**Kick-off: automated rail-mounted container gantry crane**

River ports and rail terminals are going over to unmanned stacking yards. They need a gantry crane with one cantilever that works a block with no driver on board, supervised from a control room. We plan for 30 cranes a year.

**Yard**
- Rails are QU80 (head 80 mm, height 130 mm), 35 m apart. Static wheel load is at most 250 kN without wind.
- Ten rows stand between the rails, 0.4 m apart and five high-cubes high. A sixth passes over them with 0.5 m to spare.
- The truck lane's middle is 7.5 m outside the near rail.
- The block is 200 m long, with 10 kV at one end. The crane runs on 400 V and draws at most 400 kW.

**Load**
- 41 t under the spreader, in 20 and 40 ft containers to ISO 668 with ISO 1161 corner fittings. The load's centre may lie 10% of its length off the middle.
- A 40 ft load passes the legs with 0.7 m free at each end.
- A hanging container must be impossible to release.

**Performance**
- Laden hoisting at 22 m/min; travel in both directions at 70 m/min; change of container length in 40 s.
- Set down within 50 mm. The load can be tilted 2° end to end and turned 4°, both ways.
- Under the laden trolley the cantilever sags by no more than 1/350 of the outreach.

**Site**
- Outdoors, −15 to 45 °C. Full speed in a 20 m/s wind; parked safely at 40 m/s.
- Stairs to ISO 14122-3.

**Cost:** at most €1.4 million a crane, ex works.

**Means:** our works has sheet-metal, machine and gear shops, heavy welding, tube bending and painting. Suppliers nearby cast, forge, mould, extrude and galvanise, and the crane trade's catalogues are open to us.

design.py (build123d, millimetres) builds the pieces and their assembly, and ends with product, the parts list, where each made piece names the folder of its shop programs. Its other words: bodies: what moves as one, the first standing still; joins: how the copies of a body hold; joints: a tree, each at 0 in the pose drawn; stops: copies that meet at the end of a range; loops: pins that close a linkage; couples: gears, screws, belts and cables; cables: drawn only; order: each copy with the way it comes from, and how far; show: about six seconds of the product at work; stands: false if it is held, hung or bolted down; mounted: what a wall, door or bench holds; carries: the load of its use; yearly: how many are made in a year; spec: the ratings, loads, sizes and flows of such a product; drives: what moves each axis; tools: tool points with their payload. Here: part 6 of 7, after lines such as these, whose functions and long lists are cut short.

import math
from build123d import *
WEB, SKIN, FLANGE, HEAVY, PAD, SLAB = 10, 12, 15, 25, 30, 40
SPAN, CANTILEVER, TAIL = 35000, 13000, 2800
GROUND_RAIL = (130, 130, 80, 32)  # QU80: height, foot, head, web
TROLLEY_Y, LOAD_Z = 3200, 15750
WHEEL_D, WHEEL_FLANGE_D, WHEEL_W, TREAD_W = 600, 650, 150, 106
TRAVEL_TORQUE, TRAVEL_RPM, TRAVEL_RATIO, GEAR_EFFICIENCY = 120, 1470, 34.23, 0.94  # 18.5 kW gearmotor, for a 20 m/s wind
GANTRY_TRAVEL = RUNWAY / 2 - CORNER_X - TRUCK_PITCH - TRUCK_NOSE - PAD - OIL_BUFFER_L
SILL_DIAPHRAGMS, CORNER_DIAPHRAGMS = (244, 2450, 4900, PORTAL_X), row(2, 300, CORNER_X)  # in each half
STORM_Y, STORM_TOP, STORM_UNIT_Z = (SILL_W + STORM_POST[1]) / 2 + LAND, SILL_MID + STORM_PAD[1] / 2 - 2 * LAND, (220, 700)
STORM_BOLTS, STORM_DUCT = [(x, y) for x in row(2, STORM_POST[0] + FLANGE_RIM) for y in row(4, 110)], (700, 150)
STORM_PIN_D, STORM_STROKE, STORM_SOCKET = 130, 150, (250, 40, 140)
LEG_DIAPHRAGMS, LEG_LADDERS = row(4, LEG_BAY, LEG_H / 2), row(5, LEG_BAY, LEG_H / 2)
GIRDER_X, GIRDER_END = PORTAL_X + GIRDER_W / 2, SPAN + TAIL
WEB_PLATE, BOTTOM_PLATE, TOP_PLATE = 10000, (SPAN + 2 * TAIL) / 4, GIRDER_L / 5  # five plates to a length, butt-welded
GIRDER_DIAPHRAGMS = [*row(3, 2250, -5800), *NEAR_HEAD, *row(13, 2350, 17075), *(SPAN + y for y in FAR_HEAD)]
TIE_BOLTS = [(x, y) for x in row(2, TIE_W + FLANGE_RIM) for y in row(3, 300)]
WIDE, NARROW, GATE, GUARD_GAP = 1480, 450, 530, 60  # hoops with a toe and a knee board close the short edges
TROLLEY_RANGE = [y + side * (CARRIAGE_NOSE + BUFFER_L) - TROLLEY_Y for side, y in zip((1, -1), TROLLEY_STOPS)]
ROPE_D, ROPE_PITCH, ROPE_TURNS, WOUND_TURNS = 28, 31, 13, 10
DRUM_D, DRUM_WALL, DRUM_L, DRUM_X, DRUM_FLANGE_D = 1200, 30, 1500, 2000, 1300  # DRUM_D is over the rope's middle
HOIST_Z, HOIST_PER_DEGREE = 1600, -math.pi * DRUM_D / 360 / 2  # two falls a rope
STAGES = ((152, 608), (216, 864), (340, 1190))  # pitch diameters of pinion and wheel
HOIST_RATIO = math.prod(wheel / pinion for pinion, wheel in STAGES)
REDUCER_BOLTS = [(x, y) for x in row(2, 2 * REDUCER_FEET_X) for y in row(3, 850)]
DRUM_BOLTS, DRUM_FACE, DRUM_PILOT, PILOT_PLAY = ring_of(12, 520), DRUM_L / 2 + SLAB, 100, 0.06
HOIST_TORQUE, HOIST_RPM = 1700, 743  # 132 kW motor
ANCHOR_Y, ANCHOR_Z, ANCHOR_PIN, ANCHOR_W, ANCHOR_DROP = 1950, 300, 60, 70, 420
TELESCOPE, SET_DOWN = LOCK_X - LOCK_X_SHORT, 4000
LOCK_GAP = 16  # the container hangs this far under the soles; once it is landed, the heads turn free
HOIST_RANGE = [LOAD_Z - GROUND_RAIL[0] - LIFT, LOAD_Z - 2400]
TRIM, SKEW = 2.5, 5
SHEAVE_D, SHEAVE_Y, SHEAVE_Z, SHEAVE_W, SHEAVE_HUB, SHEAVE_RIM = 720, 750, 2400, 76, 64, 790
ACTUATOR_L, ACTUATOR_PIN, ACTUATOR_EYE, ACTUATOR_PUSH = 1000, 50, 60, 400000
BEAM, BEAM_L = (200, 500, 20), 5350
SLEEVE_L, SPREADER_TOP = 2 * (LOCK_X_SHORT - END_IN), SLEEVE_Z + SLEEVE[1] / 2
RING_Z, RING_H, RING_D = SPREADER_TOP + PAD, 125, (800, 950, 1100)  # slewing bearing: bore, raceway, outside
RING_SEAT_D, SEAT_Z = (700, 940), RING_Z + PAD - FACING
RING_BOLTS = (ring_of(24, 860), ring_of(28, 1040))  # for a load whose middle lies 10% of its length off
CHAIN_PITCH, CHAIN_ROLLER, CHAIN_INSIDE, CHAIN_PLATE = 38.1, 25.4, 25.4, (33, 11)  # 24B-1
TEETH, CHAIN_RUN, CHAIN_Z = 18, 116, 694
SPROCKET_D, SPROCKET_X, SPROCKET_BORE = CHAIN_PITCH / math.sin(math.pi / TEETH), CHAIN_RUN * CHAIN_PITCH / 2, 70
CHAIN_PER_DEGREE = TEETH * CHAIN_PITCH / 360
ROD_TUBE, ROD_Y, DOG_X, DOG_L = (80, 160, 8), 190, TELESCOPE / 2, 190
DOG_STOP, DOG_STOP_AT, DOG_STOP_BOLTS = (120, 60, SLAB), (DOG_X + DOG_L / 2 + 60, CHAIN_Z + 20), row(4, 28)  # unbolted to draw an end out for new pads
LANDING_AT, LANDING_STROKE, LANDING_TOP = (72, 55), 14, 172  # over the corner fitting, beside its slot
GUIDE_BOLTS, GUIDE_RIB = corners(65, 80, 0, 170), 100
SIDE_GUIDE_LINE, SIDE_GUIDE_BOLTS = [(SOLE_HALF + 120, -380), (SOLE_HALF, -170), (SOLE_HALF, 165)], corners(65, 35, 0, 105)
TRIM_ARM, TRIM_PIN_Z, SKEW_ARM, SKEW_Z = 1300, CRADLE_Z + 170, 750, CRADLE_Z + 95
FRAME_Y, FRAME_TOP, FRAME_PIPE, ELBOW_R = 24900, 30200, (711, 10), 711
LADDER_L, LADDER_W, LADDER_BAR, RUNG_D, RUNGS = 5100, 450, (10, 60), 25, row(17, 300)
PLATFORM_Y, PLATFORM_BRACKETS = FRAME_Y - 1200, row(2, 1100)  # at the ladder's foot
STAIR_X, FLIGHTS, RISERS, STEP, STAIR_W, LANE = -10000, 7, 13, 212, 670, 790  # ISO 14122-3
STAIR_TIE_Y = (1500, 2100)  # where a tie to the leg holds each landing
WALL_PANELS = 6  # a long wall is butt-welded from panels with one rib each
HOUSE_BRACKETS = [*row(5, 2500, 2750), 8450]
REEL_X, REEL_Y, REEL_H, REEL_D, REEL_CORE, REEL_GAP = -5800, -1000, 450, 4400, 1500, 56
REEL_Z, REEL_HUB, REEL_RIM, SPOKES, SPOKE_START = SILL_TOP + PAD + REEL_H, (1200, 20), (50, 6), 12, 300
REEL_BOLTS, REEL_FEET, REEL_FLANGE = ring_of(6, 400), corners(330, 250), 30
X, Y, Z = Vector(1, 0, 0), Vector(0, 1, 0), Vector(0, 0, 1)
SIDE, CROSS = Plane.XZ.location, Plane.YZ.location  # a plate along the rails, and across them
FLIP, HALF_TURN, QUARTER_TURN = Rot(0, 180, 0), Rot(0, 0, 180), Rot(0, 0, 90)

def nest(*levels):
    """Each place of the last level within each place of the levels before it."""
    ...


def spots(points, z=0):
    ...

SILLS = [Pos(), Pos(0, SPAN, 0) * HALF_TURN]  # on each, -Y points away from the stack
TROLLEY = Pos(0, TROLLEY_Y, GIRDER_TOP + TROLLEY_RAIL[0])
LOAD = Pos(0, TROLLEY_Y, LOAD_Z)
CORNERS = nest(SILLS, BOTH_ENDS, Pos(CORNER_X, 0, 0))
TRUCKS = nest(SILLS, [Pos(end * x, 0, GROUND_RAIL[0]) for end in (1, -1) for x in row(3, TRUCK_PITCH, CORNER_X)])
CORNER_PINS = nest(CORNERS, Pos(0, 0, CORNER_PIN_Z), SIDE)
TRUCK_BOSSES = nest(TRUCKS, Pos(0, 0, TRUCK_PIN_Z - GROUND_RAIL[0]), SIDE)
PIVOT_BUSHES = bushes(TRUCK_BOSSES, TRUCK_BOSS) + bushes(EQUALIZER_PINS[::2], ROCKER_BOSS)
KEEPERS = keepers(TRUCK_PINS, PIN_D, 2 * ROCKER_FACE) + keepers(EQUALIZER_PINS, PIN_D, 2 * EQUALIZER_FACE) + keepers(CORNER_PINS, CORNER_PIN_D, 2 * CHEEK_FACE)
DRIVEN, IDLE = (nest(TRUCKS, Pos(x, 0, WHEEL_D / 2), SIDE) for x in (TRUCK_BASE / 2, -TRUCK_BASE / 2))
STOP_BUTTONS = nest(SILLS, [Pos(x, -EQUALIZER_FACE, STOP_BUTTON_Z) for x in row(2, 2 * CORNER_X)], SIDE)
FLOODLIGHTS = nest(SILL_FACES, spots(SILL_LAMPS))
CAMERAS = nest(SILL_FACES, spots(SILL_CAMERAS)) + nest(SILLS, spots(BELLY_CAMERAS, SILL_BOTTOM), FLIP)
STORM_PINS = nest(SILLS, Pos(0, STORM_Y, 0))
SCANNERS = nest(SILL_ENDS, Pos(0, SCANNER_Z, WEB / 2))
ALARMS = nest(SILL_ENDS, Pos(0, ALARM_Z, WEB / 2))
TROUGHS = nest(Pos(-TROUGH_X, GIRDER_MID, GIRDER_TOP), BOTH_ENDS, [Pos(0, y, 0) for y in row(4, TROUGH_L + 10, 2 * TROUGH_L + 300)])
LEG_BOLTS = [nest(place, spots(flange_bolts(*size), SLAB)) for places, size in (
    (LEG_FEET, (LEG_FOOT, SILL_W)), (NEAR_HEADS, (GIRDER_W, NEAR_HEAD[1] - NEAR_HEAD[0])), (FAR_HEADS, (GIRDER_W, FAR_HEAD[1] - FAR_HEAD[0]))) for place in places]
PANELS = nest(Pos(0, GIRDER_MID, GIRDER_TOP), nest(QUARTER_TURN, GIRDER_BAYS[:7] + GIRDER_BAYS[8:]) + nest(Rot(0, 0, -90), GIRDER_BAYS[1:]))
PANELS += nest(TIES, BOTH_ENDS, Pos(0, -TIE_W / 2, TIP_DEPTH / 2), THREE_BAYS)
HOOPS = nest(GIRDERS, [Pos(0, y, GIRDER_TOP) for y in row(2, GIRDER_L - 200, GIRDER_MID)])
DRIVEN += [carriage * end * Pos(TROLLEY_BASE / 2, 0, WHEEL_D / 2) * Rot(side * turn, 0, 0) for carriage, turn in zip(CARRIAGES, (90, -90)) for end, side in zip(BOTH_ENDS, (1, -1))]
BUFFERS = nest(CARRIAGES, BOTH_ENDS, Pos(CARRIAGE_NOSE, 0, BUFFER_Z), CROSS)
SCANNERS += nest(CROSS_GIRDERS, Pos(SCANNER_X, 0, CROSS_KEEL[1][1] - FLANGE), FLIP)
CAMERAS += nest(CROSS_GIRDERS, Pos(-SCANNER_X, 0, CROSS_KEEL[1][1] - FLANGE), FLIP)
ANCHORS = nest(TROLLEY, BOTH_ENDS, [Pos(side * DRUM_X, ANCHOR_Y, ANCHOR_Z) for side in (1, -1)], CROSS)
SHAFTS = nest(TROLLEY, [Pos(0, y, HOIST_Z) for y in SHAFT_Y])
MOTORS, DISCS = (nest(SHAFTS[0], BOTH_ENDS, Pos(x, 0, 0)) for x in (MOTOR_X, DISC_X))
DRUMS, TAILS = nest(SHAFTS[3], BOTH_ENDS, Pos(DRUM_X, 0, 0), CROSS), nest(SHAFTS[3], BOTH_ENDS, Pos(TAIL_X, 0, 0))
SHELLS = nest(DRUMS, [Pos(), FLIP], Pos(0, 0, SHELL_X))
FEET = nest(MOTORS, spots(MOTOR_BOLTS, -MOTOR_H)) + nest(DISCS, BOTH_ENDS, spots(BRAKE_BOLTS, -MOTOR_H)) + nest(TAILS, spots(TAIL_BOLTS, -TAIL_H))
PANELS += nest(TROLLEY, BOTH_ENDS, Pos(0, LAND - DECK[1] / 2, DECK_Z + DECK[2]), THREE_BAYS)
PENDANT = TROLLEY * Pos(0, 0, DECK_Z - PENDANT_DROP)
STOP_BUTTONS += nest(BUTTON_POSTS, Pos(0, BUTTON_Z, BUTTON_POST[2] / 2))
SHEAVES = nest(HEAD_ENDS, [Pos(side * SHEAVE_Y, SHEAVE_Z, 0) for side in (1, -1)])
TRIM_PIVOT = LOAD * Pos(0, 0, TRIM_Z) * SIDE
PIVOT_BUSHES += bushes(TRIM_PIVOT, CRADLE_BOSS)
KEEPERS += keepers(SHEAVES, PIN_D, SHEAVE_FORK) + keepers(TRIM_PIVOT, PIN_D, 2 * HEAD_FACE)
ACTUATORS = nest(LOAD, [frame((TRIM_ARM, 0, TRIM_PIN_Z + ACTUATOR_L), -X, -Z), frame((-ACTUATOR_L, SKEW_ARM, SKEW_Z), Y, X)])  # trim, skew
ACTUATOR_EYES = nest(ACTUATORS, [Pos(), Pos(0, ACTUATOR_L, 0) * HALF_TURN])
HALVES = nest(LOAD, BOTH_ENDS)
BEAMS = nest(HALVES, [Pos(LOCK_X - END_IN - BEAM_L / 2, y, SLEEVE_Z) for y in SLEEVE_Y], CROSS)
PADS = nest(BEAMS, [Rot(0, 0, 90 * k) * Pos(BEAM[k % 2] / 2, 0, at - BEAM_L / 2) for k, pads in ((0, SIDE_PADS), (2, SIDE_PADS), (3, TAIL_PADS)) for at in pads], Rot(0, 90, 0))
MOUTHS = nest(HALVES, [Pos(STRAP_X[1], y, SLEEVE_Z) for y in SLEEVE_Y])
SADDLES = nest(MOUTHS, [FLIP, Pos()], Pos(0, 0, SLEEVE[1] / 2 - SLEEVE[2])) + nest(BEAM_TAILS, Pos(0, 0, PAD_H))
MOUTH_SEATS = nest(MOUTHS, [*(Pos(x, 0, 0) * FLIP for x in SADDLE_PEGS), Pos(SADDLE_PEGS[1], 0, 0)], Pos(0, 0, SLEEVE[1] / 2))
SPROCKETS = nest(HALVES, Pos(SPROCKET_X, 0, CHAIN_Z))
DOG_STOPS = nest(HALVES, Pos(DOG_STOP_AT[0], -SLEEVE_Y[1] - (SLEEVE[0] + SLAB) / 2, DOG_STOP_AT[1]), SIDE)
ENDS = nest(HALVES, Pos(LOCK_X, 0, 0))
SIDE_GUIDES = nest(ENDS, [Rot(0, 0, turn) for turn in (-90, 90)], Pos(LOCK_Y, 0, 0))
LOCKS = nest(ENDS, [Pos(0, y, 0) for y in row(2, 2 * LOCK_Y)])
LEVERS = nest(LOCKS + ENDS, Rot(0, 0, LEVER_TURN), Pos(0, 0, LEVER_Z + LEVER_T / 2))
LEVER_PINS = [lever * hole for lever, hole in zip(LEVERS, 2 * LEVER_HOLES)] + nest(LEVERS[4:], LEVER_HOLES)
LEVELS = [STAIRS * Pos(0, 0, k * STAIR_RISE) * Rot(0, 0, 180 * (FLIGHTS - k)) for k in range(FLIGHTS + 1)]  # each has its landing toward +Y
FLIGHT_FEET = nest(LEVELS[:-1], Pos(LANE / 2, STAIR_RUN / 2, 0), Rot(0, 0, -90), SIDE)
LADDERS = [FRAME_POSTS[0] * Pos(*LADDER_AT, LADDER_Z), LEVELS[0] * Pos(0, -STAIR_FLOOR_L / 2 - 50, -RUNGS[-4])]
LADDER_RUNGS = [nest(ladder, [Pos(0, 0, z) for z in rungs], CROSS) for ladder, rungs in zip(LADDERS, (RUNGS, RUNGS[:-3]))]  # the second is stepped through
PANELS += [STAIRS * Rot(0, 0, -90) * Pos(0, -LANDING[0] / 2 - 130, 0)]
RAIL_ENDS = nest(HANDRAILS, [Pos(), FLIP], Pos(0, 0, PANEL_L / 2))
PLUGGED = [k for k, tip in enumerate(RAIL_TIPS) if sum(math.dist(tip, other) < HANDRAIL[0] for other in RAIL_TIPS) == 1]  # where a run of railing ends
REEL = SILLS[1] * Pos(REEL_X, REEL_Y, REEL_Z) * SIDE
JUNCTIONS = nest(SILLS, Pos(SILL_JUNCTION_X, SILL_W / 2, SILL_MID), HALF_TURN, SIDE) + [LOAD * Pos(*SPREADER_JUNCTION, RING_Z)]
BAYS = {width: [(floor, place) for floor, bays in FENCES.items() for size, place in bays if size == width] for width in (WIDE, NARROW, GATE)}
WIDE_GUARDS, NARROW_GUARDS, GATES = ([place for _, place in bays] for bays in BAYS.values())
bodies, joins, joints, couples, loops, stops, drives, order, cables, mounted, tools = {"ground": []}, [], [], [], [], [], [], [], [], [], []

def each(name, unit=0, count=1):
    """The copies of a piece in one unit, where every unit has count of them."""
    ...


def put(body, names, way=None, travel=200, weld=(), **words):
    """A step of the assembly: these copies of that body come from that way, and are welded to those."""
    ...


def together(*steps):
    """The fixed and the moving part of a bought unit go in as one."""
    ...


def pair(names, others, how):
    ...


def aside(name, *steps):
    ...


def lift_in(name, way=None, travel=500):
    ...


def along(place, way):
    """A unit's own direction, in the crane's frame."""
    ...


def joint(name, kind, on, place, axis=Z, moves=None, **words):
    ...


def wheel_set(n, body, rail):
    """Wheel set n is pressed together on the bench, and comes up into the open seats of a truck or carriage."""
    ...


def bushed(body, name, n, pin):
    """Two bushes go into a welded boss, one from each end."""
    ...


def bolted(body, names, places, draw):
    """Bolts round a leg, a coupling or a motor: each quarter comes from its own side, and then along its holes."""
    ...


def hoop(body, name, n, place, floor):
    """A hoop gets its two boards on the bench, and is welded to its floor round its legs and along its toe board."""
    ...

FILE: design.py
def fenced(body, floor):
    """The hoops on a floor, and each gate on the hoop before it."""
    steps, hoops = [], {}
    for name, width in (("Wide hoop", WIDE), ("Narrow hoop", NARROW)):
        for n, (_, place) in filter(lambda bay: bay[1][0] == floor, enumerate(BAYS[width])):
            steps.append(hoop(body, name, n, place, [floor]))
            hoops[f"{name}-{n + 1}"] = (place * Pos(width / 2 + GUARD_GAP + GATE / 2, 0, 0)).position
    for n, gate in enumerate(GATES):
        steps += [put(body, each("Safety gate", n), Z, 600, weld=[name]) for name, beside in hoops.items() if (beside - gate.position).length < 1]
    return steps


def pinned(body, pin, n, way=None):
    """A pin goes in, and keeper n is bolted into its groove."""
    out = along(KEEPERS[n], Z)
    return [put(body, pin, way or out, 1000), put(body, each("Keeper", n), along(KEEPERS[n], Y), 30), put(body, each("Keeper bolt", n, 2), out, 50)]


# Runway
mounted += each("Ground rail", 0, 2) + each("Stop base", 0, 6)
order += [put("ground", list(mounted)), put("ground", each("Storm socket", 0, 2), Z)]
pair(each("Storm socket", 0, 2), each("Stop base", 2, 2), "weld")
for n in range(4):
    order += [put("ground", each("Stop face", n), Z, weld=each("Stop base", n)), put("ground", each("Stop gusset", n), Z, weld=each("Stop base", n) + each("Stop face", n))]
joint("gantry", "slide", "ground", Pos(0, 0, GROUND_RAIL[0]), X, range=[-GANTRY_TRAVEL, GANTRY_TRAVEL], lifts_off=True)
stops += [{"joint": "gantry", "at": end * GANTRY_TRAVEL, "between": each("Hydraulic buffer", n) + each("Stop face", n)} for n, end in enumerate((1, -1))]

# Travel gear. Trucks, rockers and equalizers rock on their pins to follow the rail; here they are fixed in the gantry's body
for c, corner in enumerate(CORNERS):
    back, stack_side = along(corner, Y), along(SILLS[c // 2], Y)
    for n in range(3 * c, 3 * c + 3):
        sides, inward = each("Truck side", n, 2), along(TRUCKS[n], Y)
        between = each("Frame end", n, 2) + each("Truck cover", n, 2) + each("Truck boss", n)
        pad = [put("gantry", each("Buffer pad", c), along(corner, X), 50, weld=each("Frame end", 2 * n + c % 2))] if n % 3 == 2 else []
        aside(f"truck {n + 1}", put("gantry", sides[:1]), put("gantry", between, inward, weld=sides[:1]), put("gantry", sides[1:], inward, weld=between),
              put("gantry", each("Drive guard", n), -inward, weld=sides[:1]), *pad, *bushed("gantry", "Pivot bush", n, TRUCK_BOSSES[n]),
              *wheel_set(n + len(DRIVEN), "gantry", each("Ground rail", c // 2)), *wheel_set(n, "gantry", each("Ground rail", c // 2)))
        order.append(lift_in(f"truck {n + 1}", Z))
    for name, between, bush in (("Rocker", each("Rocker cover", c, 2), ("Pivot bush", len(TRUCKS) + c)),
                                ("Equalizer", each("Equalizer long cover", c) + each("Equalizer short cover", c), ("Corner bush", c))):
        sides, between = each(f"{name} side", c, 2), between + each(f"{name} boss", c)
        aside(f"{name.lower()} {c + 1}", put("gantry", sides[:1]), put("gantry", between, back, weld=sides[:1]), put("gantry", sides[1:], back, weld=between),
              *bushed("gantry", *bush, CORNER_PINS[c]))
    order += [put("gantry", each("Hydraulic buffer", c), along(corner, X), 50), put("gantry", each("Buffer bolt", c, 4), along(corner, X), 60), lift_in(f"rocker {c + 1}", Z),
              *pinned("gantry", each("Truck pin", 2 * c), 2 * c, stack_side), *pinned("gantry", each("Truck pin", 2 * c + 1), 2 * c + 1, stack_side),
              lift_in(f"equalizer {c + 1}", Z), put("gantry", each("Truck spacer", c, 2), along(corner, X), 400),
              *pinned("gantry", each("Equalizer pin", 2 * c), 8 + 2 * c, stack_side), *pinned("gantry", each("Equalizer pin", 2 * c + 1), 9 + 2 * c, stack_side)]
BOSSES = each("Truck boss", 0, len(TRUCKS)) + each("Rocker boss", 0, 4) + ["Cradle boss-1"] + each("Equalizer boss", 0, 4)
pair(each("Pivot bush", 0, len(PIVOT_BUSHES)) + each("Corner bush", 0, 8), [boss for boss in BOSSES for _ in range(2)], "press")
WHEEL_PULL = TRAVEL_TORQUE * TRAVEL_RATIO * GEAR_EFFICIENCY / (WHEEL_D / 2000) // 100 * 100
TRAVEL_SPEED = round(TRAVEL_RPM / TRAVEL_RATIO / 60 * math.pi * WHEEL_D)
drives.append({"joint": "gantry", "by": ["Travel gearmotor-1", "Travel gearmotor shaft-1"],  # twelve such drives share the rating; one is named
               "rated": len(TRUCKS) * WHEEL_PULL, "peak": 1.5 * len(TRUCKS) * WHEEL_PULL, "speed": TRAVEL_SPEED, "brake": True})

# Sill beams
for n, sill in enumerate(SILLS):
    bottom, top = f"Sill bottom-{n + 1}", ("Near sill top-1", "Far sill top-1")[n]
    webs = each("Sill outer web", n) + each("Sill web", n)
    inside = each("Sill diaphragm", n, 2 * len(SILL_DIAPHRAGMS)) + each("Corner diaphragm", n, 4) + each("Sill end", n, 2)
    pin, post, unit = f"storm pin {n + 1}", each("Storm post", n), each("Storm pin actuator", n) + each("Storm pin", n)
    fittings = [put("gantry", ["Rating board-1"], -Y, weld=webs[:1]), put("gantry", each("Hanger", 0, 2), -Z, weld=[bottom]),
                put("gantry", each("Hanger foot", 0, 2), -Z)] if n == 0 else []
    aside(f"sill {n + 1}", put("gantry", [bottom]), put("gantry", inside, Z, weld=[bottom]),
          put("gantry", webs[:1], along(sill, -Y), weld=[bottom, *inside]), put("gantry", webs[1:], along(sill, Y), weld=[bottom, *inside]),
          put("gantry", [top], Z, weld=webs), put("gantry", each("Sill pad", n, 2), Z, weld=[top]),
          put("gantry", each("Sill cheek", n, 4) + each("Clamp post", n), -Z, weld=[bottom]), put("gantry", each("Clamp flange", n), -Z, weld=each("Clamp post", n)),
          *(put("gantry", each("Clamp gusset", 2 * n + k, 2), along(sill, way), 300, weld=each("Clamp post", n) + each("Clamp flange", n)) for k, way in enumerate((X, -X))),
          put("gantry", each("Storm pad", n) + each("Manhole hatch", n), along(sill, Y), weld=webs[1:]), put("gantry", post, along(sill, Y), weld=each("Storm pad", n)),
          put("gantry", each("Storm post cap", n), along(sill, Y), weld=post), put("gantry", each("Storm flange", n), -Z, weld=post), *fittings,
          put("gantry", each("Rail clamp", n), -Z), put("gantry", each("Rail clamp bolt", n, 4), Z, 500),
          together(put("gantry", unit[:1]), put(pin, unit[1:], -Z)), put("gantry", each("Storm pin bolt", n, len(STORM_BOLTS)), Z, 80))
    joint(pin, "slide", "gantry", STORM_PINS[n] * Pos(0, 0, STORM_UNIT_Z[0]), -Z, range=[0, STORM_STROKE])
    stops += [{"joint": pin, "at": at, "between": unit} for at in (0, STORM_STROKE)]
    drives.append({"joint": pin, "by": unit, "rated": 2000, "peak": 3000, "speed": 30, "brake": True})
    order += [lift_in(f"sill {n + 1}", Z), *pinned("gantry", each("Corner pin", 2 * n), 16 + 2 * n), *pinned("gantry", each("Corner pin", 2 * n + 1), 17 + 2 * n)]
pair(each("Hanger foot", 0, 2), each("Hanger", 0, 2), "weld")
order += [put("gantry", ["Transponder reader-1", "Ground station-1"], -Y, 400), put("gantry", each("Hanger bolt", 0, 4), Z, 40)]
for name, places in (("Emergency stop button", STOP_BUTTONS[:4]), ("Floodlight", FLOODLIGHTS), ("Laser scanner", SCANNERS[:4]), ("Camera", CAMERAS[:8]),
                     ("Travel alarm", ALARMS)):
    order += [put("gantry", each(name, n), along(place, Z), 30) for n, place in enumerate(places)]


def railings(body, first, count, floor):
    """Each panel is welded on the bench, and then to its floor."""
    for n in range(first, first + count):
        posts, rails, inward = each("Railing post", n, 5), each("Handrail", n, 2), along(PANELS[n], Y)
        plugs = {f"Tube plug-{k + 1}": end for k, end in enumerate(PLUGGED) if end // 4 == n}
        pair(plugs, [rails[end // 2 % 2] for end in plugs.values()], "press")
        aside(f"railing {n + 1}", put(body, each("Toe board", n), weld=floor), put(body, posts, inward, weld=each("Toe board", n)), put(body, rails, inward, weld=posts),
              *(put(body, [plug], along(RAIL_ENDS[end], Z), 20) for plug, end in plugs.items()))
    return [lift_in(f"railing {n + 1}", Z, 200) for n in range(first, first + count)]


def leg_bolts(flange):
    first = sum(map(len, LEG_BOLTS[:flange]))
    return bolted("gantry", each("Leg bolt", 0, first + len(LEG_BOLTS[flange]))[first:], LEG_BOLTS[flange], 90)


# Legs: diaphragms, ladders and faces stand on the inner skin, and the outer skin closes the box.
for leg, k, foot in (("Near", 0, 0), ("Near", 1, 1), ("Far", 0, 3), ("Far", 1, 2)):
    out, name = X * (1 - 2 * k), f"{leg.lower()} leg {k + 1}"
    inner, outer = each(f"{leg} leg inner skin", k), each(f"{leg} leg outer skin", k)
    faces = each("Far leg face", k, 2) if leg == "Far" else each("Near leg front", k) + each("Near leg back", k)
    ladders = each("Leg ladder", k + 2 * (leg == "Far"), len(LEG_LADDERS))
    aside(name, put("gantry", inner), put("gantry", [f"{leg} leg diaphragm {level}-{k + 1}" for level in "ABCD"] + ladders, out, weld=inner),
          put("gantry", faces[:1], -Y, weld=inner), put("gantry", faces[1:], Y, weld=inner), put("gantry", outer, out, weld=faces),
          put("gantry", each("Leg foot flange", foot), -Z, weld=inner + outer + faces), put("gantry", each(f"{leg} head flange", k), Z, weld=inner + outer + faces))
    order += [lift_in(name, Z), *leg_bolts(foot)]


def web_plates(n):
    return each("Girder tip web", n) + each("Girder web", n, 4)


def plate_at(plates, length, *ys):
    """Of a girder's five plates from tip to tail, the one at each y."""
    return [plates[4 - min(int((GIRDER_END - y) // length), 4)] for y in ys]


def spliced(plates):
    return [put("gantry", plates[:1]), *(put("gantry", [plate], Y, weld=[before]) for before, plate in zip(plates, plates[1:]))]


# Girders: diaphragms stand on the bottom flange, the stiffened webs come from the sides, and the top closes the box.
# Only a rail's clips are welded down, and they clamp its foot; here rail and clips are one piece
for k, bays in enumerate((range(10), range(10, 20))):
    seats, tops = each("Girder leg bottom", k, 2), each("Girder top", k, 3) + each("Girder tail top", k)
    bottom, top = each("Girder tip bottom", k) + seats[:1] + each("Girder bottom", k, 2) + seats[1:], tops[:2] + each("Girder middle top", k) + tops[2:]
    inside = each("Girder diaphragm", k, len(GIRDER_DIAPHRAGMS)) + each("Girder tip plate", k) + each("Girder tail plate", k)
    stations, pads, tie_pads = [*GIRDER_DIAPHRAGMS, -CANTILEVER, GIRDER_END], each("Near girder pad", k) + each("Far girder pad", k), each("Tie pad", 1 - k) + each("Tie pad", 3 - k)
    faces, gussets, feet = each("Stop face", 2 + k, 2), each("Stop gusset", 2 + k, 2), each("Hoop foot", k, 2)
    for n in (2 * k, 2 * k + 1):
        aside(f"web {n + 1}", *spliced(web_plates(n)), put("gantry", each("Girder stiffener", n, 2), X * (1 - 2 * (n % 2)), weld=web_plates(n)))
        pair(inside + bottom + top, plate_at(web_plates(n), WEB_PLATE, *stations) + 2 * web_plates(n), "weld")
    aside(f"top flange {k + 1}", *spliced(top))
    aside(f"girder {k + 1}", *spliced(bottom), put("gantry", inside, Z), lift_in(f"web {2 * k + 1}", -X), lift_in(f"web {2 * k + 2}", X), lift_in(f"top flange {k + 1}", Z),
          put("gantry", pads, -Z), put("gantry", tie_pads, X * (2 * k - 1)), put("gantry", faces + feet, Z), put("gantry", gussets, Z),
          *(hoop("gantry", "End hoop", n, HOOPS[n], each("Hoop foot", n)) for n in (2 * k, 2 * k + 1)), *fenced("gantry", top[3 + k]),
          put("gantry", each("Manhole hatch", 2 + k) + each("Button post", k), Z, weld=top[4:]),
          put("gantry", each("Trolley rail", k), Z, 800, weld=top), *(railings("gantry", n, 1, plate_at(top, TOP_PLATE, PANELS[n].position.Y))[0] for n in bays))
    pair(inside + pads + tie_pads, plate_at(bottom, BOTTOM_PLATE, *stations) + seats + web_plates(3 * k)[::4], "weld")
    pair(faces + feet + 2 * gussets, 3 * top[::4] + faces, "weld")
    order += [lift_in(f"girder {k + 1}", Z), *leg_bolts(4 + k), *leg_bolts(6 + k)]
order += [put("gantry", each("Limit magnet", k, 2), -X, weld=[plate]) for k, plate in enumerate(("Girder top-1", "Girder tail top-1"))]
order.append(put("gantry", each("Emergency stop button", 2, 2), -Y, 30))
TRANSITS = ["Frame cable transit-1", "Loop cable transit-1"]
order += [put("gantry", each("Cable trough", 0, len(TROUGHS)), Z), put("gantry", TRANSITS, Z)]
pair(TRANSITS, each("Girder middle top", 0, 2), "press")
pair(each("Cable trough", 0, len(TROUGHS)), plate_at(top, TOP_PLATE, *(place.position.Y for place in TROUGHS)), "weld")

# End ties
for k, way in enumerate((-Y, Y)):
    bottom, top, webs, inside = each("Tie bottom", k), each("Tie top", k), each("Tie web", k, 2), each("Tie diaphragm", k, 3)
    aside(f"end tie {k + 1}", put("gantry", bottom), put("gantry", inside, Z, weld=bottom), put("gantry", webs[:1], -Y, weld=bottom + inside),
          put("gantry", webs[1:], Y, weld=bottom + inside), put("gantry", top, Z, weld=webs),
          put("gantry", each("Tie flange", 2 * k), -X, weld=webs), put("gantry", each("Tie flange", 2 * k + 1), X, weld=webs))
    order += [lift_in(f"end tie {k + 1}", way, 1000), put("gantry", each("Tie bolt", 2 * k, len(TIE_BOLTS)), X, 60),
              put("gantry", each("Tie bolt", 2 * k + 1, len(TIE_BOLTS)), -X, 60), *railings("gantry", 20 + 6 * k, 6, top), *fenced("gantry", *top)]

# Trolley frame
joint("trolley", "slide", "gantry", TROLLEY, Y, range=TROLLEY_RANGE, lifts_off=True)
stops += [{"joint": "trolley", "at": at, "between": each("Buffer", k) + each("Stop face", 4 + k)} for k, at in enumerate(TROLLEY_RANGE)]
drives.append({"joint": "trolley", "by": ["Travel gearmotor-13", "Travel gearmotor shaft-13"],  # four such drives share the rating; one is named
               "rated": 4 * WHEEL_PULL, "peak": 6 * WHEEL_PULL, "speed": TRAVEL_SPEED, "brake": True})
for k, out in enumerate((Y, -Y)):
    bottom, webs, inside = each("Cross girder bottom", k), each("Cross girder web", k, 2), each("Cross girder diaphragm", k, 5)
    aside(f"cross girder {k + 1}", put("trolley", bottom), put("trolley", inside, Z, weld=bottom), put("trolley", webs[:1], -out, weld=bottom + inside),
          put("trolley", webs[1:], out, weld=bottom + inside), put("trolley", each("Cross girder top", k), Z, weld=webs),
          put("trolley", each("Anchor lug", k, 4), out, weld=webs[1:]))
    sides, cheeks, ends = each("Carriage side", k, 2), each("Carriage cheek", k, 4), each("Frame end", len(TRUCKS) + k, 2)
    aside(f"carriage {k + 1}", put("trolley", sides[:1], weld=cheeks[:2]), put("trolley", cheeks[:2], X), put("trolley", ends, X),
          put("trolley", each("Carriage bottom", k), X, weld=sides + cheeks), put("trolley", sides[1:], X, weld=cheeks[2:]), put("trolley", cheeks[2:], X),
          put("trolley", each("Carriage top", k), Z, weld=sides + cheeks),
          put("trolley", each("Stair tread", FLIGHTS * (RISERS - 1) // 2 + k, 2), X * (1 - 2 * k), weld=[sides[1 - k]]))
    pair(cheeks, 2 * ends, "weld")
    pair(each("Cross girder web", 0, 4) + each("Cross girder top", 0, 2), 6 * [sides[k]], "weld")
pair(each("Bearer", 0, 4), 4 * ["Cross girder web-3"], "weld")
pair(each("Bearer packing", 0, 4), each("Bearer", 0, 4), "weld")
trolley = [lift_in("cross girder 1"), put("trolley", each("Bearer", 0, 4), -Y, weld=["Cross girder web-1"]), lift_in("cross girder 2", -Y),
           put("trolley", each("Bearer packing", 0, 4), Z), lift_in("carriage 1", X), lift_in("carriage 2", -X),
           put("trolley", ["Machinery bed-1", "Trolley deck-1"], Z, weld=each("Cross girder top", 0, 2)),
           put("trolley", each("Motor stool", 0, 2) + each("Brake stool", 0, 2) + each("Tail stool", 0, 2) + each("Drum guard", 0, 2), Z, weld=["Machinery bed-1"]),
           *railings("trolley", 32, 6, ["Trolley deck-1"]), *fenced("trolley", "Trolley deck-1"), put("trolley", each("Button post", 1, 2), Z, weld=["Trolley deck-1"]),
           put("trolley", ["Trolley limit switch-1"], -X, weld=["Carriage side-1"]),
           *(put("trolley", each("Guide bracket", k), -Z, weld=each("Carriage cheek", 0, 4)[k::2]) for k in range(2))]
for n in range(4):
    trolley += [*wheel_set(len(TRUCKS) + n, "trolley", each("Trolley rail", n // 2)), put("trolley", each("Buffer", n), along(BUFFERS[n], Z), 50)]
trolley += [put("trolley", each("Guide roller", 0, 4), -Z, 50), put("trolley", each("Shim", 0, len(FEET) + len(REDUCER_BOLTS)), Z, 20)]

# Hoist
GEARS = (("hoist motors", "Reducer input shaft-1"), ("second shaft", "Reducer second shaft-1"), ("third shaft", "Reducer third shaft-1"), ("hoist drums", "Reducer output shaft-1"))
for (name, _), place in zip(GEARS[:3], SHAFTS):
    joint(name, "hinge", "trolley", place, X)
joint("hoist drums", "hinge", "trolley", SHAFTS[3], X, range=sorted(paid / HOIST_PER_DEGREE for paid in HOIST_RANGE))
couples += [{"follows": fast, "drive": slow, "ratio": -wheel / pinion, "between": [a, b], "unit": True} for (fast, a), (slow, b),
            (pinion, wheel) in zip(GEARS, GEARS[1:], STAGES)][::-1]
trolley += [together(*(put(name, [shaft]) for name, shaft in GEARS), put("trolley", ["Hoist reducer housing-1", "Hoist reducer cover-1"], Z, 900)),
            put("trolley", each("Reducer bolt", 0, 6), Z, 100)]
for k, out in enumerate((X, -X)):
    barrel_k, tail, inner = each("Drum barrel", k), each("Drum tail disc", k), each("Drum inner disc", k)
    # The barrel goes over the inner disc with its seam still open, and is then drawn tight and welded
    aside(f"drum {k + 1}", put("hoist drums", inner), put("hoist drums", barrel_k, -out, 500, weld=inner), put("hoist drums", tail, out, weld=barrel_k),
          put("hoist drums", each("Drum stub shaft", k), out, 500, weld=tail + inner),
          put("hoist drums", each("Grooved shell", k) + each("Left-hand shell", k), -out, DRUM_L, weld=barrel_k), put("hoist drums", each("Drum drive disc", k), -out, weld=barrel_k))
    aside(f"hood {k + 1}", put("trolley", each("Brake hood", k)),
          *(put("trolley", each("Hood end", 2 * k + n), way, weld=each("Brake hood", k)) for n, way in enumerate((-out, out))))
    trolley += [put("hoist drums", each("Drum coupling", k), out, 300), lift_in(f"drum {k + 1}") | {"path": [list(out * 20), [0, 0, 1500]]},
                *bolted("hoist drums", each("Drum bolt", k, len(DRUM_BOLTS)), nest(DRUMS[k], FLIP, spots(DRUM_BOLTS)), 90),
                together(put("trolley", each("Plummer block", k)), put("hoist drums", each("Plummer bearing", k), out)), put("trolley", each("Foot bolt", 8 + k, 2), Z, 70),
                put("trolley", each("Drum encoder", k), out), put("trolley", each("Encoder bolt", k, 2), out, 40),
                put("hoist motors", each("Brake disc coupling", k), out, 250),
                together(put("trolley", each("Hoist motor", k)), put("hoist motors", each("Hoist motor rotor", k), out, 250)),
                *bolted("trolley", each("Foot bolt", k, 4), FEET[4 * k:4 * k + 4], 70),
                put("trolley", each("Hoist brake", 2 * k), along(DISCS[k], Y)), put("trolley", each("Hoist brake", 2 * k + 1), along(DISCS[k], -Y)),
                put("trolley", each("Foot bolt", 2 + k, 4), Z, 70), lift_in(f"hood {k + 1}", Z, 1100),
                *(put("trolley", each("Hood bolt", 2 * k + n, 2), along(DISCS[k], way), 30) for n, way in enumerate((-Y, Y)))]
    pair(each("Plummer bearing", k) + each("Drum coupling", k) + each("Brake disc coupling", k), [*each("Drum stub shaft", k), GEARS[3][1], GEARS[0][1]], "press")
    pair(each("Brake disc coupling", k), each("Hoist motor rotor", k), "press")
for n, anchor in enumerate(ANCHORS):
    trolley += [put("trolley", each("Wedge socket", n), -Z), put("trolley", each("Load pin", n), along(anchor, Z)),
                put("trolley", each("Anchor circlip", n), along(anchor, -Z), 15)]
    pair(each("Anchor circlip", n), each("Load pin", n), "snap")
    pair(2 * each("Load pin", n), each("Anchor lug", n, 2), "press")
aside("trolley", *trolley, put("trolley", ["Trolley cabinet-1"], Z), put("trolley", each("Cabinet bolt", 0, 2), Z, 30),
      put("trolley", each("Laser scanner", 2, 2) + each("Camera", 4, 2) + each("Distance meter", 0, 2) + ["Pendant socket-1"], -Z, 30),
      put("trolley", each("Emergency stop button", 3, 2), -Y, 30), put("trolley", ["Tow arm-1"], Z, weld=["Carriage top-2"]))
order.append(lift_in("trolley", Z, 1500))

# Hoist, trim and skew
DRUM_TORQUE = 2 * HOIST_TORQUE * HOIST_RATIO * GEAR_EFFICIENCY // 1000 * 1000
joint("hoist", "cord", "trolley", PENDANT, -Z, "headblock", range=HOIST_RANGE)
couples.append({"follows": "hoist", "drive": "hoist drums", "ratio": HOIST_PER_DEGREE, "drum": "Drum drive disc-1"})
drives.append({"joint": "hoist drums", "by": ["Hoist motor-1", "Hoist motor rotor-1"],  # two such motors share the rating; one is named
               "rated": DRUM_TORQUE, "peak": 2 * DRUM_TORQUE, "speed": round(HOIST_RPM * 6 / HOIST_RATIO), "brake": True})
joint("trim", "hinge", "headblock", TRIM_PIVOT, Z, "cradle", range=[-TRIM, TRIM])
joint("skew", "hinge", "cradle", LOAD * Pos(0, 0, SEAT_Z + RING_H / 2), Z, "spreader", range=[-SKEW, SKEW])
tools.append({"on": "Spreader deck-1", "at": list((LOAD * Pos(0, 0, SPREADER_TOP)).position), "payload_kg": 41000})


def actuator(k, axis, base, moved, arm, speed, *pins_way):
    """Screw actuator k swings on the base, and its rod is pinned to the other link."""
    case, rod, pin_way = f"{axis} actuator", f"{axis} rod", along(ACTUATORS[k], Z)
    joint(case, "hinge", base, ACTUATORS[k])
    joint(rod, "slide", case, ACTUATORS[k] * Pos(0, ACTUATOR_L / 2, 0), Y)
    loops.append({"between": [rod, moved], "at": list(ACTUATOR_EYES[2 * k + 1].position), "axis": list(pin_way)})
    drives.append({"joint": axis, "by": each("Screw actuator", k) + each("Screw actuator rod", k), "rated": ACTUATOR_PUSH * arm / 1000,
                   "peak": 1.5 * ACTUATOR_PUSH * arm / 1000, "speed": speed, "brake": True})
    pair(each("Pin circlip", k, 2), each("Actuator pin", k, 2), "snap")
    pair(sorted(2 * each("Actuator pin", k, 2)), each("Actuator lug", k, 4), "press")
    return [together(put(case, each("Screw actuator", k)), put(rod, each("Screw actuator rod", k), path=[list(along(ACTUATORS[k], X) * 300), [0, 0, 1500]])),
            together(put(base, each("Actuator pin", 2 * k)), put(moved, each("Actuator pin", 2 * k + 1), path=[list(pin_way * -130), *pins_way])),
            together(put(base, each("Pin circlip", 2 * k)), put(moved, each("Pin circlip", 2 * k + 1), pin_way, 15))]


# Spreader body and telescope drive
SLEEVES = each("Sleeve", 0, 4)
spreader = [put("spreader", ["Spreader deck-1"]), *(put("spreader", [sleeve], -Z, weld=["Spreader deck-1"]) for sleeve in SLEEVES),
            put("spreader", each("Chain shelf", 0, 2) + each("Trim stop", 0, 2), Z, weld=SLEEVES), put("spreader", ["Idler stud-1"], -Z, weld=["Chain shelf-2"]),
            put("spreader", ["Spreader post-1", "Ring seat-1"], Z, weld=["Spreader deck-1"]), put("spreader", each("Actuator lug", 2, 2), X, weld=["Spreader post-1"]),
            put("spreader", each("Sleeve strap", 0, 4), -Z, weld=SLEEVES),
            together(put("spreader", ["Telescope gearmotor-1"]), put("telescope drive", ["Telescope gearmotor shaft-1"], Z)), put("spreader", each("Gearmotor bolt", 0, 4), Z, 50)]
SPROCKET_CLIPS = each("Axle circlip", len(DRIVEN) // 2, 2)
pair(SPROCKET_CLIPS, ["Telescope gearmotor shaft-1", "Idler stud-1"], "snap")
joint("telescope drive", "hinge", "spreader", SPROCKETS[0], range=[0, TELESCOPE / CHAIN_PER_DEGREE])
joint("chain idler", "hinge", "spreader", SPROCKETS[1])
couples.append({"follows": "chain idler", "drive": "telescope drive", "between": ["Idler sprocket-1", "Drive sprocket-1"], "belt": "Telescope chain-1"})

# Sliding ends with their twistlocks
PER_BEAM, gauge, linkage = len(PADS) // len(BEAMS), [], []
for k, (side, out) in enumerate((("right", X), ("left", -X))):
    end, slide, crank = f"{side} end", f"telescope {side}", f"twistlocks {side}"
    plates, soles, beams = each("End beam plate", k, 2), each("Corner sole", k, 2), each("Telescope beam", k, 2)
    top, between = each("End beam top", k), each("End beam web", k, 4) + each("Lock shelf", k) + each("Corner rib", k, 4)
    joint(slide, "slide", "spreader", BEAMS[2 * k], -Z, end, range=[0, TELESCOPE])
    stops += [{"joint": slide, "at": 0, "between": each("Chain dog", k) + each("Telescope stop", k)}, {"joint": slide, "at": TELESCOPE, "between": [plates[0], SLEEVES[2 * k]]}]
    couples.append({"follows": slide, "drive": "telescope drive", "ratio": CHAIN_PER_DEGREE, "cable": True})
    pins = {f"landing pin {n + 1}": n for n in (2 * k, 2 * k + 1)}
    for pin, n in pins.items():
        joint(pin, "slide", end, LOCKS[n] * Pos(*LANDING_AT, SLAB), range=[0, LANDING_STROKE], holds_by="load")
        stops += [{"joint": pin, "at": at, "between": each("Landing pin", n) + each("Landing sensor", n)} for at in (0, LANDING_STROKE)]
    joint(crank, "hinge", end, LEVERS[4 + k], range=[0, 90], after=dict.fromkeys(pins, LANDING_STROKE))
    drives.append({"joint": crank, "by": each("Twistlock gearmotor", k) + each("Twistlock gearmotor shaft", k), "rated": 300, "peak": 600, "speed": 60, "brake": True})
    for n in (2 * k, 2 * k + 1):
        aside(f"corner guide {n + 1}", put(end, each("Corner guide", n)), put(end, each("Guide rib", n), out, weld=each("Corner guide", n)))
        aside(f"side guide {n + 1}", put(end, each("Side guide", n)), put(end, each("Side guide rib", n), along(SIDE_GUIDES[n], X), weld=each("Side guide", n)))
    aside(end, put(end, plates[:1]), put(end, between, out, weld=plates[:1]), put(end, top, out, weld=plates[:1]),
          put(end, plates[1:], out, weld=between + top), put(end, soles, -Z, weld=plates), put(end, each("Lock bush", k, 2), Z, 500),
          put(end, beams + each("Drag rod", k), -out, weld=plates[:1]), put(end, each("Chain dog", k), Z, weld=each("Drag rod", k)),
          put(end, each("Tail pad bolt", k, 4), -Z, BEAM[1] + 20), put(end, each("Saddle pad", len(MOUTHS) + k, 2), Z, 30),
          *(put(end, each("Slide pad", n, 2), along(PADS[2 * n], Z), 30) for n in range(PER_BEAM * k, PER_BEAM * (k + 1))),
          put(end, each("Lock liner", k, 2), Z, 500), put(end, each("Thrust washer", k, 2), Z, 500),
          *(together(put(end, each("Landing sensor", n)), put(pin, each("Landing pin", n), Z, 500)) for pin, n in pins.items()),
          together(put(end, each("Twistlock gearmotor", k)), put(crank, each("Twistlock gearmotor shaft", k), Z, 700)), put(end, each("Lock bolt", 3 + k, 2), Z, 500),
          *(put(crank, each(name, 4 + k), -Z) for name in ("Lock lever", "Lever washer", "Lock bolt")),
          *(lift_in(f"corner guide {2 * k + n}", out) for n in (1, 2)), put(end, each("Guide bolt", k, 2 * len(GUIDE_BOLTS)), out, 50),
          *(lift_in(f"side guide {n + 1}", along(SIDE_GUIDES[n], X)) for n in pins.values()),
          *(put(end, each("Guide bolt", 4 + n, len(SIDE_GUIDE_BOLTS)), along(SIDE_GUIDES[n], X), 50) for n in pins.values()))
    for n in (2 * k, 2 * k + 1):
        lock, rod = f"twistlock {n + 1}", f"lock rod {n + 1}"
        joint(lock, "hinge", end, LOCKS[n])
        joint(rod, "hinge", crank, LEVER_PINS[4 + n])
        loops.append({"between": [rod, lock], "at": list(LEVER_PINS[n].position), "axis": list(Z)})
        gauge.append(put(lock, each("Twistlock", n), Z, 250, turn={"at": list(LOCKS[n].position), "axis": list(Z), "angle": 90}))
        linkage += [*(put(lock, each(name, n), Z, 700) for name in ("Twistlock nut", "Lock lever", "Lever washer", "Lock bolt")),
                    put(rod, each("Lock rod", n), along(ENDS[k], Y if n % 2 else -Y), 1500),
                    together(put(lock, each("Link screw", n)), put(crank, each("Link screw", 4 + n), Z, 700))]
    pair(each("Lock bush", k, 2) + each("Corner rib", k, 4), soles + sorted(2 * soles), "weld")
    pair(each("Lock liner", k, 2), each("Lock bush", k, 2), "press")
    pair(each("Slide pad", k, 2 * PER_BEAM), sorted(PER_BEAM * beams), "press")  # and the sleeve keeps them in
    spreader += [lift_in(end, out, 2400),
                 *(put("spreader", each("Saddle pad", n), path=[list(out * 450), list(along(SADDLES[n], Z) * 100)]) for n in range(4 * k, 4 * k + 4)),
                 *(put("spreader", each("Pad bolt", n), along(MOUTH_SEATS[n], Z), 70) for n in range(6 * k, 6 * k + 6)), put("spreader", each("Telescope stop", k), Z),
                 put("spreader", each("Telescope stop bolt", k, len(DOG_STOP_BOLTS)), along(DOG_STOPS[k], Z), 60)]
spreader += [*(put(body, [wheel], path=[[0, 0, -150], [x, 0, 0], [0, 0, -500]]) for body, wheel,
               x in (("telescope drive", "Drive sprocket-1", -200), ("chain idler", "Idler sprocket-1", 200))),
             together(put("telescope drive", SPROCKET_CLIPS[:1]), put("spreader", SPROCKET_CLIPS[1:], -Z, 15)), put("spreader", ["Telescope chain-1"], in_place="opened")]
drives.append({"joint": "telescope drive", "by": ["Telescope gearmotor-1", "Telescope gearmotor shaft-1"], "rated": 4000, "peak": 6000, "speed": 54, "brake": True})

# Cradle and headblock. The spreader is changed at the trim pin, and has no quick coupling or side shift
CHEEKS, HEAD_BEAMS = each("Cradle cheek", 0, 2), each("Headblock beam", 0, 2)
aside("cradle", put("cradle", ["Cradle plate-1"]), put("cradle", [*CHEEKS, "Cradle post-1"], Z, weld=["Cradle plate-1"]), put("cradle", ["Cradle boss-1"], -Y, 600, weld=CHEEKS),
      put("cradle", ["Cradle shelf-1"], X, 400, weld=CHEEKS), put("cradle", each("Shelf rib", 0, 2), -Z, weld=["Cradle shelf-1"]),
      put("cradle", each("Actuator lug", 1, 2), Z, weld=["Cradle shelf-1"]), put("cradle", each("Actuator lug", 3, 2), -X, weld=["Cradle post-1"]),
      *bushed("cradle", "Pivot bush", len(PIVOT_BUSHES) // 2 - 1, TRIM_PIVOT))
aside("trim bridge", put("headblock", ["Trim bridge-1"], weld=HEAD_BEAMS), put("headblock", each("Actuator lug", 0, 2), -Z, weld=["Trim bridge-1"]),
      put("headblock", each("Bridge rib", 0, 2), Z, 600, weld=["Trim bridge-1"]))
headblock = [put("headblock", HEAD_BEAMS)]
for k, out in enumerate((X, -X)):
    cheeks, spacers = each("Sheave cheek", k, 2), each("Cheek spacer", k, 2) + each("Rope guard", k, 2)
    headblock += [put("headblock", cheeks[:1], out, weld=HEAD_BEAMS), put("headblock", spacers, out, weld=cheeks[:1]), put("headblock", cheeks[1:], out, weld=spacers)]
headblock += [lift_in("trim bridge", Z), put("headblock", ["Basket floor-1"], Z, weld=HEAD_BEAMS),
              put("headblock", ["Basket core-1", "Basket shell-1"], Z, weld=["Basket floor-1"])]
for n, place in enumerate(SHEAVES):
    sheave = f"sheave {n + 1}"
    joint(sheave, "hinge", "headblock", place)
    couples.append({"follows": sheave, "drive": "hoist drums", "ratio": (-1) ** n * math.degrees(HOIST_PER_DEGREE / (SHEAVE_D / 2)), "cable": True})
    pair(each("Sheave bearing outer ring", n), each("Sheave", n), "press")
    aside(sheave, put(sheave, each("Sheave", n)), together(put(sheave, each("Sheave bearing outer ring", n)), put("headblock", each("Sheave bearing inner ring", n), X)),
          *(put(sheave, each("Snap ring", 2 * n + k), along(place, way), 15) for k, way in enumerate((Z, -Z))))
    pair(each("Snap ring", n, 2), 2 * each("Sheave bearing outer ring", n), "snap")
    headblock += [lift_in(sheave, Z, 700), put("headblock", each("Sheave spacer", n, 2), Z, 500), *pinned("headblock", each("Sheave pin", n), 20 + n)]
aside("headblock", *headblock)
aside("spreader", *spreader, together(put("spreader", ["Slewing bearing inner ring-1"]), put("cradle", ["Slewing bearing outer ring-1"], Z)),
      put("spreader", each("Inner ring bolt", 0, len(RING_BOLTS[0])), Z), lift_in("cradle", Z), put("cradle", each("Outer ring bolt", 0, len(RING_BOLTS[1])), Z, 90),
      lift_in("headblock", Z), *pinned("headblock", ["Trim pin-1"], 24),
      *actuator(0, "trim", "headblock", "cradle", TRIM_ARM, 0.2, [300, 0, 0], [0, 0, 1500]), *actuator(1, "skew", "spreader", "cradle", SKEW_ARM, 0.33))

# The container hangs on the locked twistlocks, and comes off below when they are opened.
LANDED, UNLOCKED = {f"landing pin {n + 1}": LANDING_STROKE for n in range(4)}, {"twistlocks right": 90, "twistlocks left": 90}
joint("container", "slide", "spreader", LOAD, -Z, range=[-LOCK_GAP, SET_DOWN], loose=True, after=LANDED | UNLOCKED)
aside("load", put("container", ["Container-1"]), *gauge, lift_in("spreader", Z), *linkage)
order.append(lift_in("load", -Z))

# U frame, built on the ground and lowered over the girders
for k in range(2):
    bars, rungs, way = each("Ladder bar", k, 2), each("Rung", k, len(RUNGS))[:len(LADDER_RUNGS[k])], along(LADDERS[k], X)
    aside(f"ladder {k + 1}", put("gantry", bars[:1]), put("gantry", rungs, way, weld=bars), put("gantry", bars[1:], way))
CAGE_POST_NAMES = each("Cage post", 0, 4)
steps = [put("gantry", ["Frame pipe-4"])]
for k, (out, beam) in enumerate(((X, ["Frame pipe-5"]), (-X, ["Frame pipe-3"]))):
    (foot, knee), post = each("Frame elbow", k, 2), each("Frame pipe", k)
    steps += [put("gantry", beam, out, weld=["Frame pipe-4"]), put("gantry", [knee], out, weld=beam), put("gantry", post, -Z, weld=[knee, foot]),
              put("gantry", each("Wind sensor", k), Z, weld=beam)]
    order += [put("gantry", each("Frame doubler", k), out, weld=plate_at(web_plates(1 + k), WEB_PLATE, FRAME_Y)), put("gantry", [foot], out, weld=each("Frame doubler", k))]
aside("U frame", *steps, put("gantry", ["Track web-1"], -Z, weld=["Frame pipe-5"]), put("gantry", ["Track flange-1"], -Z, weld=["Track web-1"]),
      put("gantry", ["Service hoist-1"], -X, 2800), put("gantry", each("Track end", 0, 2), -Z, 600, weld=["Track web-1", "Track flange-1"]),
      *(put("gantry", each("Cage bracket", 0, 4)[k::2], way, weld=["Track web-1"]) for k, way in enumerate((Y, -Y))),
      put("gantry", CAGE_POST_NAMES, -Z), put("gantry", each("Cage rail", 0, 2), -X, 2000, weld=CAGE_POST_NAMES), put("gantry", ["Cage floor-1"], -Z, weld=CAGE_POST_NAMES),
      put("gantry", each("Ladder bracket", 0, 2), -Y, weld=["Frame pipe-1", *each("Ladder bar", 0, 2)]), lift_in("ladder 1", -Y),
      put("gantry", ["Fall-arrest rail-1"], -Y, 50))
pair(5 * ["Fall-arrest rail-1"], each("Rung", 0, len(RUNGS))[::4], "weld")
pair(CAGE_POST_NAMES, [f"Cage bracket-{n}" for n in (2, 4, 3, 1)], "weld")
pair(["Service hoist-1"], ["Track flange-1"], "clamp")  # parked; with its clamp off it runs along the track

order += [lift_in("U frame", Z, 1500), put("gantry", each("Platform bracket", 0, 2), X, weld=plate_at(web_plates(1), WEB_PLATE, PLATFORM_Y)),
          put("gantry", [f"Landing-{FLIGHTS}"], X, weld=each("Platform bracket", 0, 2)), *fenced("gantry", f"Landing-{FLIGHTS}")]

# Stairs, storey by storey: each landing is tied to the leg or the girder, and the gangway is welded to the girder
FLOORS = ["Stair floor-1", *each("Landing", 0, FLIGHTS - 1), "Gangway-1"]
TIED = [*((f"Stair tie {level}-1", f"Far leg face-{4 - k % 2}") for k, level in enumerate("ABCDE")),
        ("Stair top tie-1", *plate_at(web_plates(2), WEB_PLATE, SPAN - STAIR_TIE_Y[0]))]
order += [put("gantry", ["Stair bracket-1"], -X, 700, weld=["Sill web-2"]), put("gantry", ["Stair bracket-2"], -X, 700, weld=["Sill outer web-2"]),
          put("gantry", each("Stair beam", 0, 2), Z, weld=each("Stair bracket", 0, 2)), put("gantry", FLOORS[:1], Z, weld=each("Stair beam", 0, 2)),
          put("gantry", each("Short stair column", 0, 2), Z, weld=FLOORS[:2]), lift_in("ladder 2", along(LEVELS[0], -Y)), *railings("gantry", 38, 1, FLOORS[:1])]
pair(each("Ladder bar", 1, 2), each("Stair beam", 0, 2)[::-1], "weld")
for k in range(FLIGHTS):
    treads, stringers, rails, columns = each("Stair tread", k, RISERS - 1), each("Stair stringer", k, 2), each("Stair rail", k, 4), each("Stair column", k, 2)
    ways, posts = [along(FLIGHT_FEET[k], way) for way in (-Z, Z)], [each("Stair post", 2 * k + n, 2) for n in range(2)]
    pair(each("Landing side rail", k, 4), [rail for rail in each("Landing rail", k, 2) for _ in range(2)], "weld")
    aside(f"flight {k + 1}", put("gantry", stringers[:1], weld=FLOORS[k:k + 2]), put("gantry", treads, ways[1], weld=stringers),
          put("gantry", stringers[1:], ways[1], weld=FLOORS[k:k + 2]),
          *(put("gantry", posts[n], ways[n], weld=[stringers[n]]) for n in range(2)), *(put("gantry", rails[2 * n:2 * n + 2], Z, weld=posts[n]) for n in range(2)))
    if k == FLIGHTS - 1:
        columns = each("Gangway post", 1, 2)
    order += [put("gantry", columns, Z, weld=FLOORS[k:k + 3:2]), put("gantry", each("Landing rail", k, 2), along(LEVELS[k], -Y), 50, weld=columns),
              put("gantry", each("Landing side rail", k, 4), along(LEVELS[k], -Y), 50), put("gantry", each("Landing kerb", k), Z, weld=[FLOORS[k]]),
              lift_in(f"flight {k + 1}", Z, 300), put("gantry", [FLOORS[k + 1]], Z),
              *(put("gantry", [tie], along(LEVELS[k + 1], Y), weld=[FLOORS[k + 1], wall]) for tie, wall in TIED[k:k + 1])]
HEAD_POSTS = [*each("Gangway post", 0, 2), "Gangway post-5"]
order += [put("gantry", [*HEAD_POSTS, "Gangway kerb-1"], Z, weld=FLOORS[-1:]), put("gantry", each("Gangway rail", 0, 2), Z, 1200, weld=HEAD_POSTS),
          *fenced("gantry", FLOORS[0]), *fenced("gantry", FLOORS[-1])]
pair(FLOORS[-1:], ["Girder tail top-2"], "weld")

# Electrical house, reel and junction boxes
HOUSE_FLOOR, WALLS = ["House floor-1"], each("House wall", 0, 2 * WALL_PANELS)
ALL_ROUND = [*WALLS[:WALL_PANELS], "House door wall-1", *WALLS[WALL_PANELS:], "House inlet wall-1"]
pair(ALL_ROUND, ALL_ROUND[1:] + ALL_ROUND[:1], "weld")
aside("house", put("gantry", HOUSE_FLOOR, weld=["Far sill top-1", *each("House bracket", 0, len(HOUSE_BRACKETS))]), put("gantry", ["Earth boss-1"], Z, weld=HOUSE_FLOOR),
      put("gantry", ["Switchgear-1", "Transformer-1", "Drive cabinet-1", "Control cabinet-1"], Z), put("gantry", each("Cabinet bolt", 0, 10)[2:], Z, 30),
      *(put("gantry", walls, Z, weld=HOUSE_FLOOR) for walls in (WALLS[::2], WALLS[1::2], ["House door wall-1", "House inlet wall-1"])),
      put("gantry", ["House roof-1"], Z, weld=WALLS), put("gantry", ["Roof cooler-1"], Z, weld=["House roof-1"]), put("gantry", ["House door-1"], -X, weld=["House door wall-1"]),
      *fenced("gantry", *HOUSE_FLOOR), put("gantry", ["Inlet grommet-1"], X, 20))
for k, (way, free) in enumerate(((-Y, 1), (Y, 5))):  # one spoke of each side crosses the core's opening
    disc, spokes = each("Reel disc", k), each("Reel spoke", k, SPOKES)
    aside(f"reel side {k + 1}", put("reel", disc), put("reel", spokes, way, weld=disc), put("reel", each("Reel rim", k), way, weld=spokes))
    pair(spokes[:free] + spokes[free + 1:], SPOKES * ["Reel core-1"], "weld")
aside("reel", lift_in("reel side 1"), put("reel", ["Reel core-1"], -Y), lift_in("reel side 2", -Y))
order += [put("gantry", each("House bracket", 0, len(HOUSE_BRACKETS)) + ["Horn bracket-1"], Y, weld=["Sill outer web-2"]), lift_in("house", Z),
          put("gantry", ["Cable horn-1"], Y, 400), put("gantry", each("Horn bolt", 0, 2), -X, 60), put("gantry", ["Reel pad-1"], Z, weld=["Far sill top-1"]),
          together(put("gantry", ["Reel drive-1"]), put("reel", ["Reel shaft-1"], Z)), put("gantry", each("Reel drive bolt", 0, 4), Z, 60),
          lift_in("reel", Y), put("reel", each("Reel bolt", 0, len(REEL_BOLTS)), -Y, 50), put("ground", ["Junction box-4"], Z)]
mounted.append("Junction box-4")
joint("reel", "hinge", "gantry", REEL * Pos(0, 0, REEL_Y + 200))
drives.append({"joint": "reel", "by": ["Reel drive-1", "Reel shaft-1"], "rated": 3700, "peak": 5500, "speed": 108, "brake": True})
for n, (body, place) in enumerate(zip(("gantry", "gantry", "spreader"), JUNCTIONS)):
    order += [put(body, each("Junction box", n), along(place, Z), 300), put(body, each("Cabinet bolt", 5 + n, 2), along(place, Z), 30)]
order += [put(body, each("Earth boss", n), Z, 50, weld=[deck]) for n, body, deck in ((1, "trolley", "Trolley deck-1"), (2, "spreader", "Spreader deck-1"))]
aside("signal box", put("spreader", ["Board box-1"]), put("spreader", ["Signal board-1"], Z, 100), put("spreader", each("Board screw", 0, 4), Z, 100),
      put("spreader", ["Board box lid-1"], Z, 50))
order += [lift_in("signal box", -Y), put("spreader", each("Cabinet bolt", 8, 2) + ["Signal lamp-1"], Z, 30)]


def via(body, place, point, way):
    return [body, [round(v, 1) for v in (place * Pos(point)).position], list(along(place, Vector(way).normalized()))]


def route(body, place, diameter, *points):
    """Straight runs between these corners, with bends of five diameters where there is room."""
    points = [Vector(p) for p in points]
    runs = [b - a for a, b in zip(points, points[1:])]
    through = [via(body, place, points[0], runs[0])]
    for corner, before, after in zip(points[1:], runs, runs[1:]):
        bend = min(5 * diameter, 0.48 * before.length, 0.48 * after.length)
        through += [via(body, place, corner - before.normalized() * bend, before), via(body, place, corner + after.normalized() * bend, after)]
    return through + [via(body, place, points[-1], runs[-1])]


def steps_from(start, *moves):
    """Corners of a square route: each move is the axis and the coordinate to run to."""
    points = [list(start)]
    for axis, to in zip(moves[::2], moves[1::2]):
        points.append([to if name == axis else v for name, v in zip("xyz", points[-1])])
    return points


def cable(diameter, *stretches, finish="black rubber"):
    cables.append({"d": diameter, "finish": finish, "through": sum(stretches, [])})


def stretch(body, place, diameter, *way):
    return route(body, place, diameter, *steps_from(*way))


def wire(body, place, diameter, *way):
    cable(diameter, stretch(body, place, diameter, *way))


def coil(body, place, angles, radius, rise=lambda angle: 0):
    """Turns about the place's Z, at these angles."""
    hand = math.copysign(1, angles[1] - angles[0])
    return [via(body, place * Rot(0, 0, a), (radius(a), 0, rise(a)), Y * hand) for a in angles]


# Hoist ropes, 28 mm, 1960 MPa, 547 kN each for a pull of 71 kN: clamp, drum, sheave, wedge socket. The turns on drums and reel are drawn standing still
for n, (shell, sheave, anchor) in enumerate(zip(SHELLS, SHEAVES, (ANCHORS[k] for k in (0, 3, 2, 1)))):
    out, side = along(shell, Z).X, math.copysign(1, sheave.position.Y - TROLLEY_Y)
    wound = coil("trolley", Pos(shell.position) * CROSS, range(90, -360 * WOUND_TURNS - 1, -30), lambda a: DRUM_D / 2,
                 lambda a: out * ROPE_PITCH * (ROPE_TURNS // 2 + a / 360))
    bight = coil("headblock", Pos(sheave.position) * Rot(0, 0, 90 * side) * SIDE, range(180, 361, 30), lambda a: SHEAVE_D / 2)
    socket = anchor.position - Z * ANCHOR_DROP
    fall, rise = Vector(bight[0][1]) - Vector(wound[-1][1]), socket - Vector(bight[-1][1])
    wound[-1][2] = bight[0][2] = list(fall.normalized())
    bight[-1][2] = list(rise.normalized())
    wound[0][0], bight[3][0] = "hoist drums", f"sheave {n + 1}"  # the clamped end, and the bed of the sheave's groove
    cable(ROPE_D, wound, bight, [via("trolley", Pos(), socket, rise)], finish="steel")

# The chain's rollers: from one end's dog round each chain wheel to the other end's
for sprocket, half, (near, wheel, far) in zip(SPROCKETS, HALVES, (("right end", "telescope drive", "left end"), ("left end", "chain idler", "right end"))):
    run = SPROCKET_D / 2 + 7
    wrap = coil("spreader", sprocket, range(90, -91, -30), lambda a: run)
    wrap[3][0] = wheel
    cable(CHAIN_ROLLER, [via(near, half, (DOG_X + DOG_L / 2, run, CHAIN_Z), X)], wrap, [via(far, half, (DOG_L / 2 - DOG_X, -run, CHAIN_Z), -X)], finish="blackened steel")
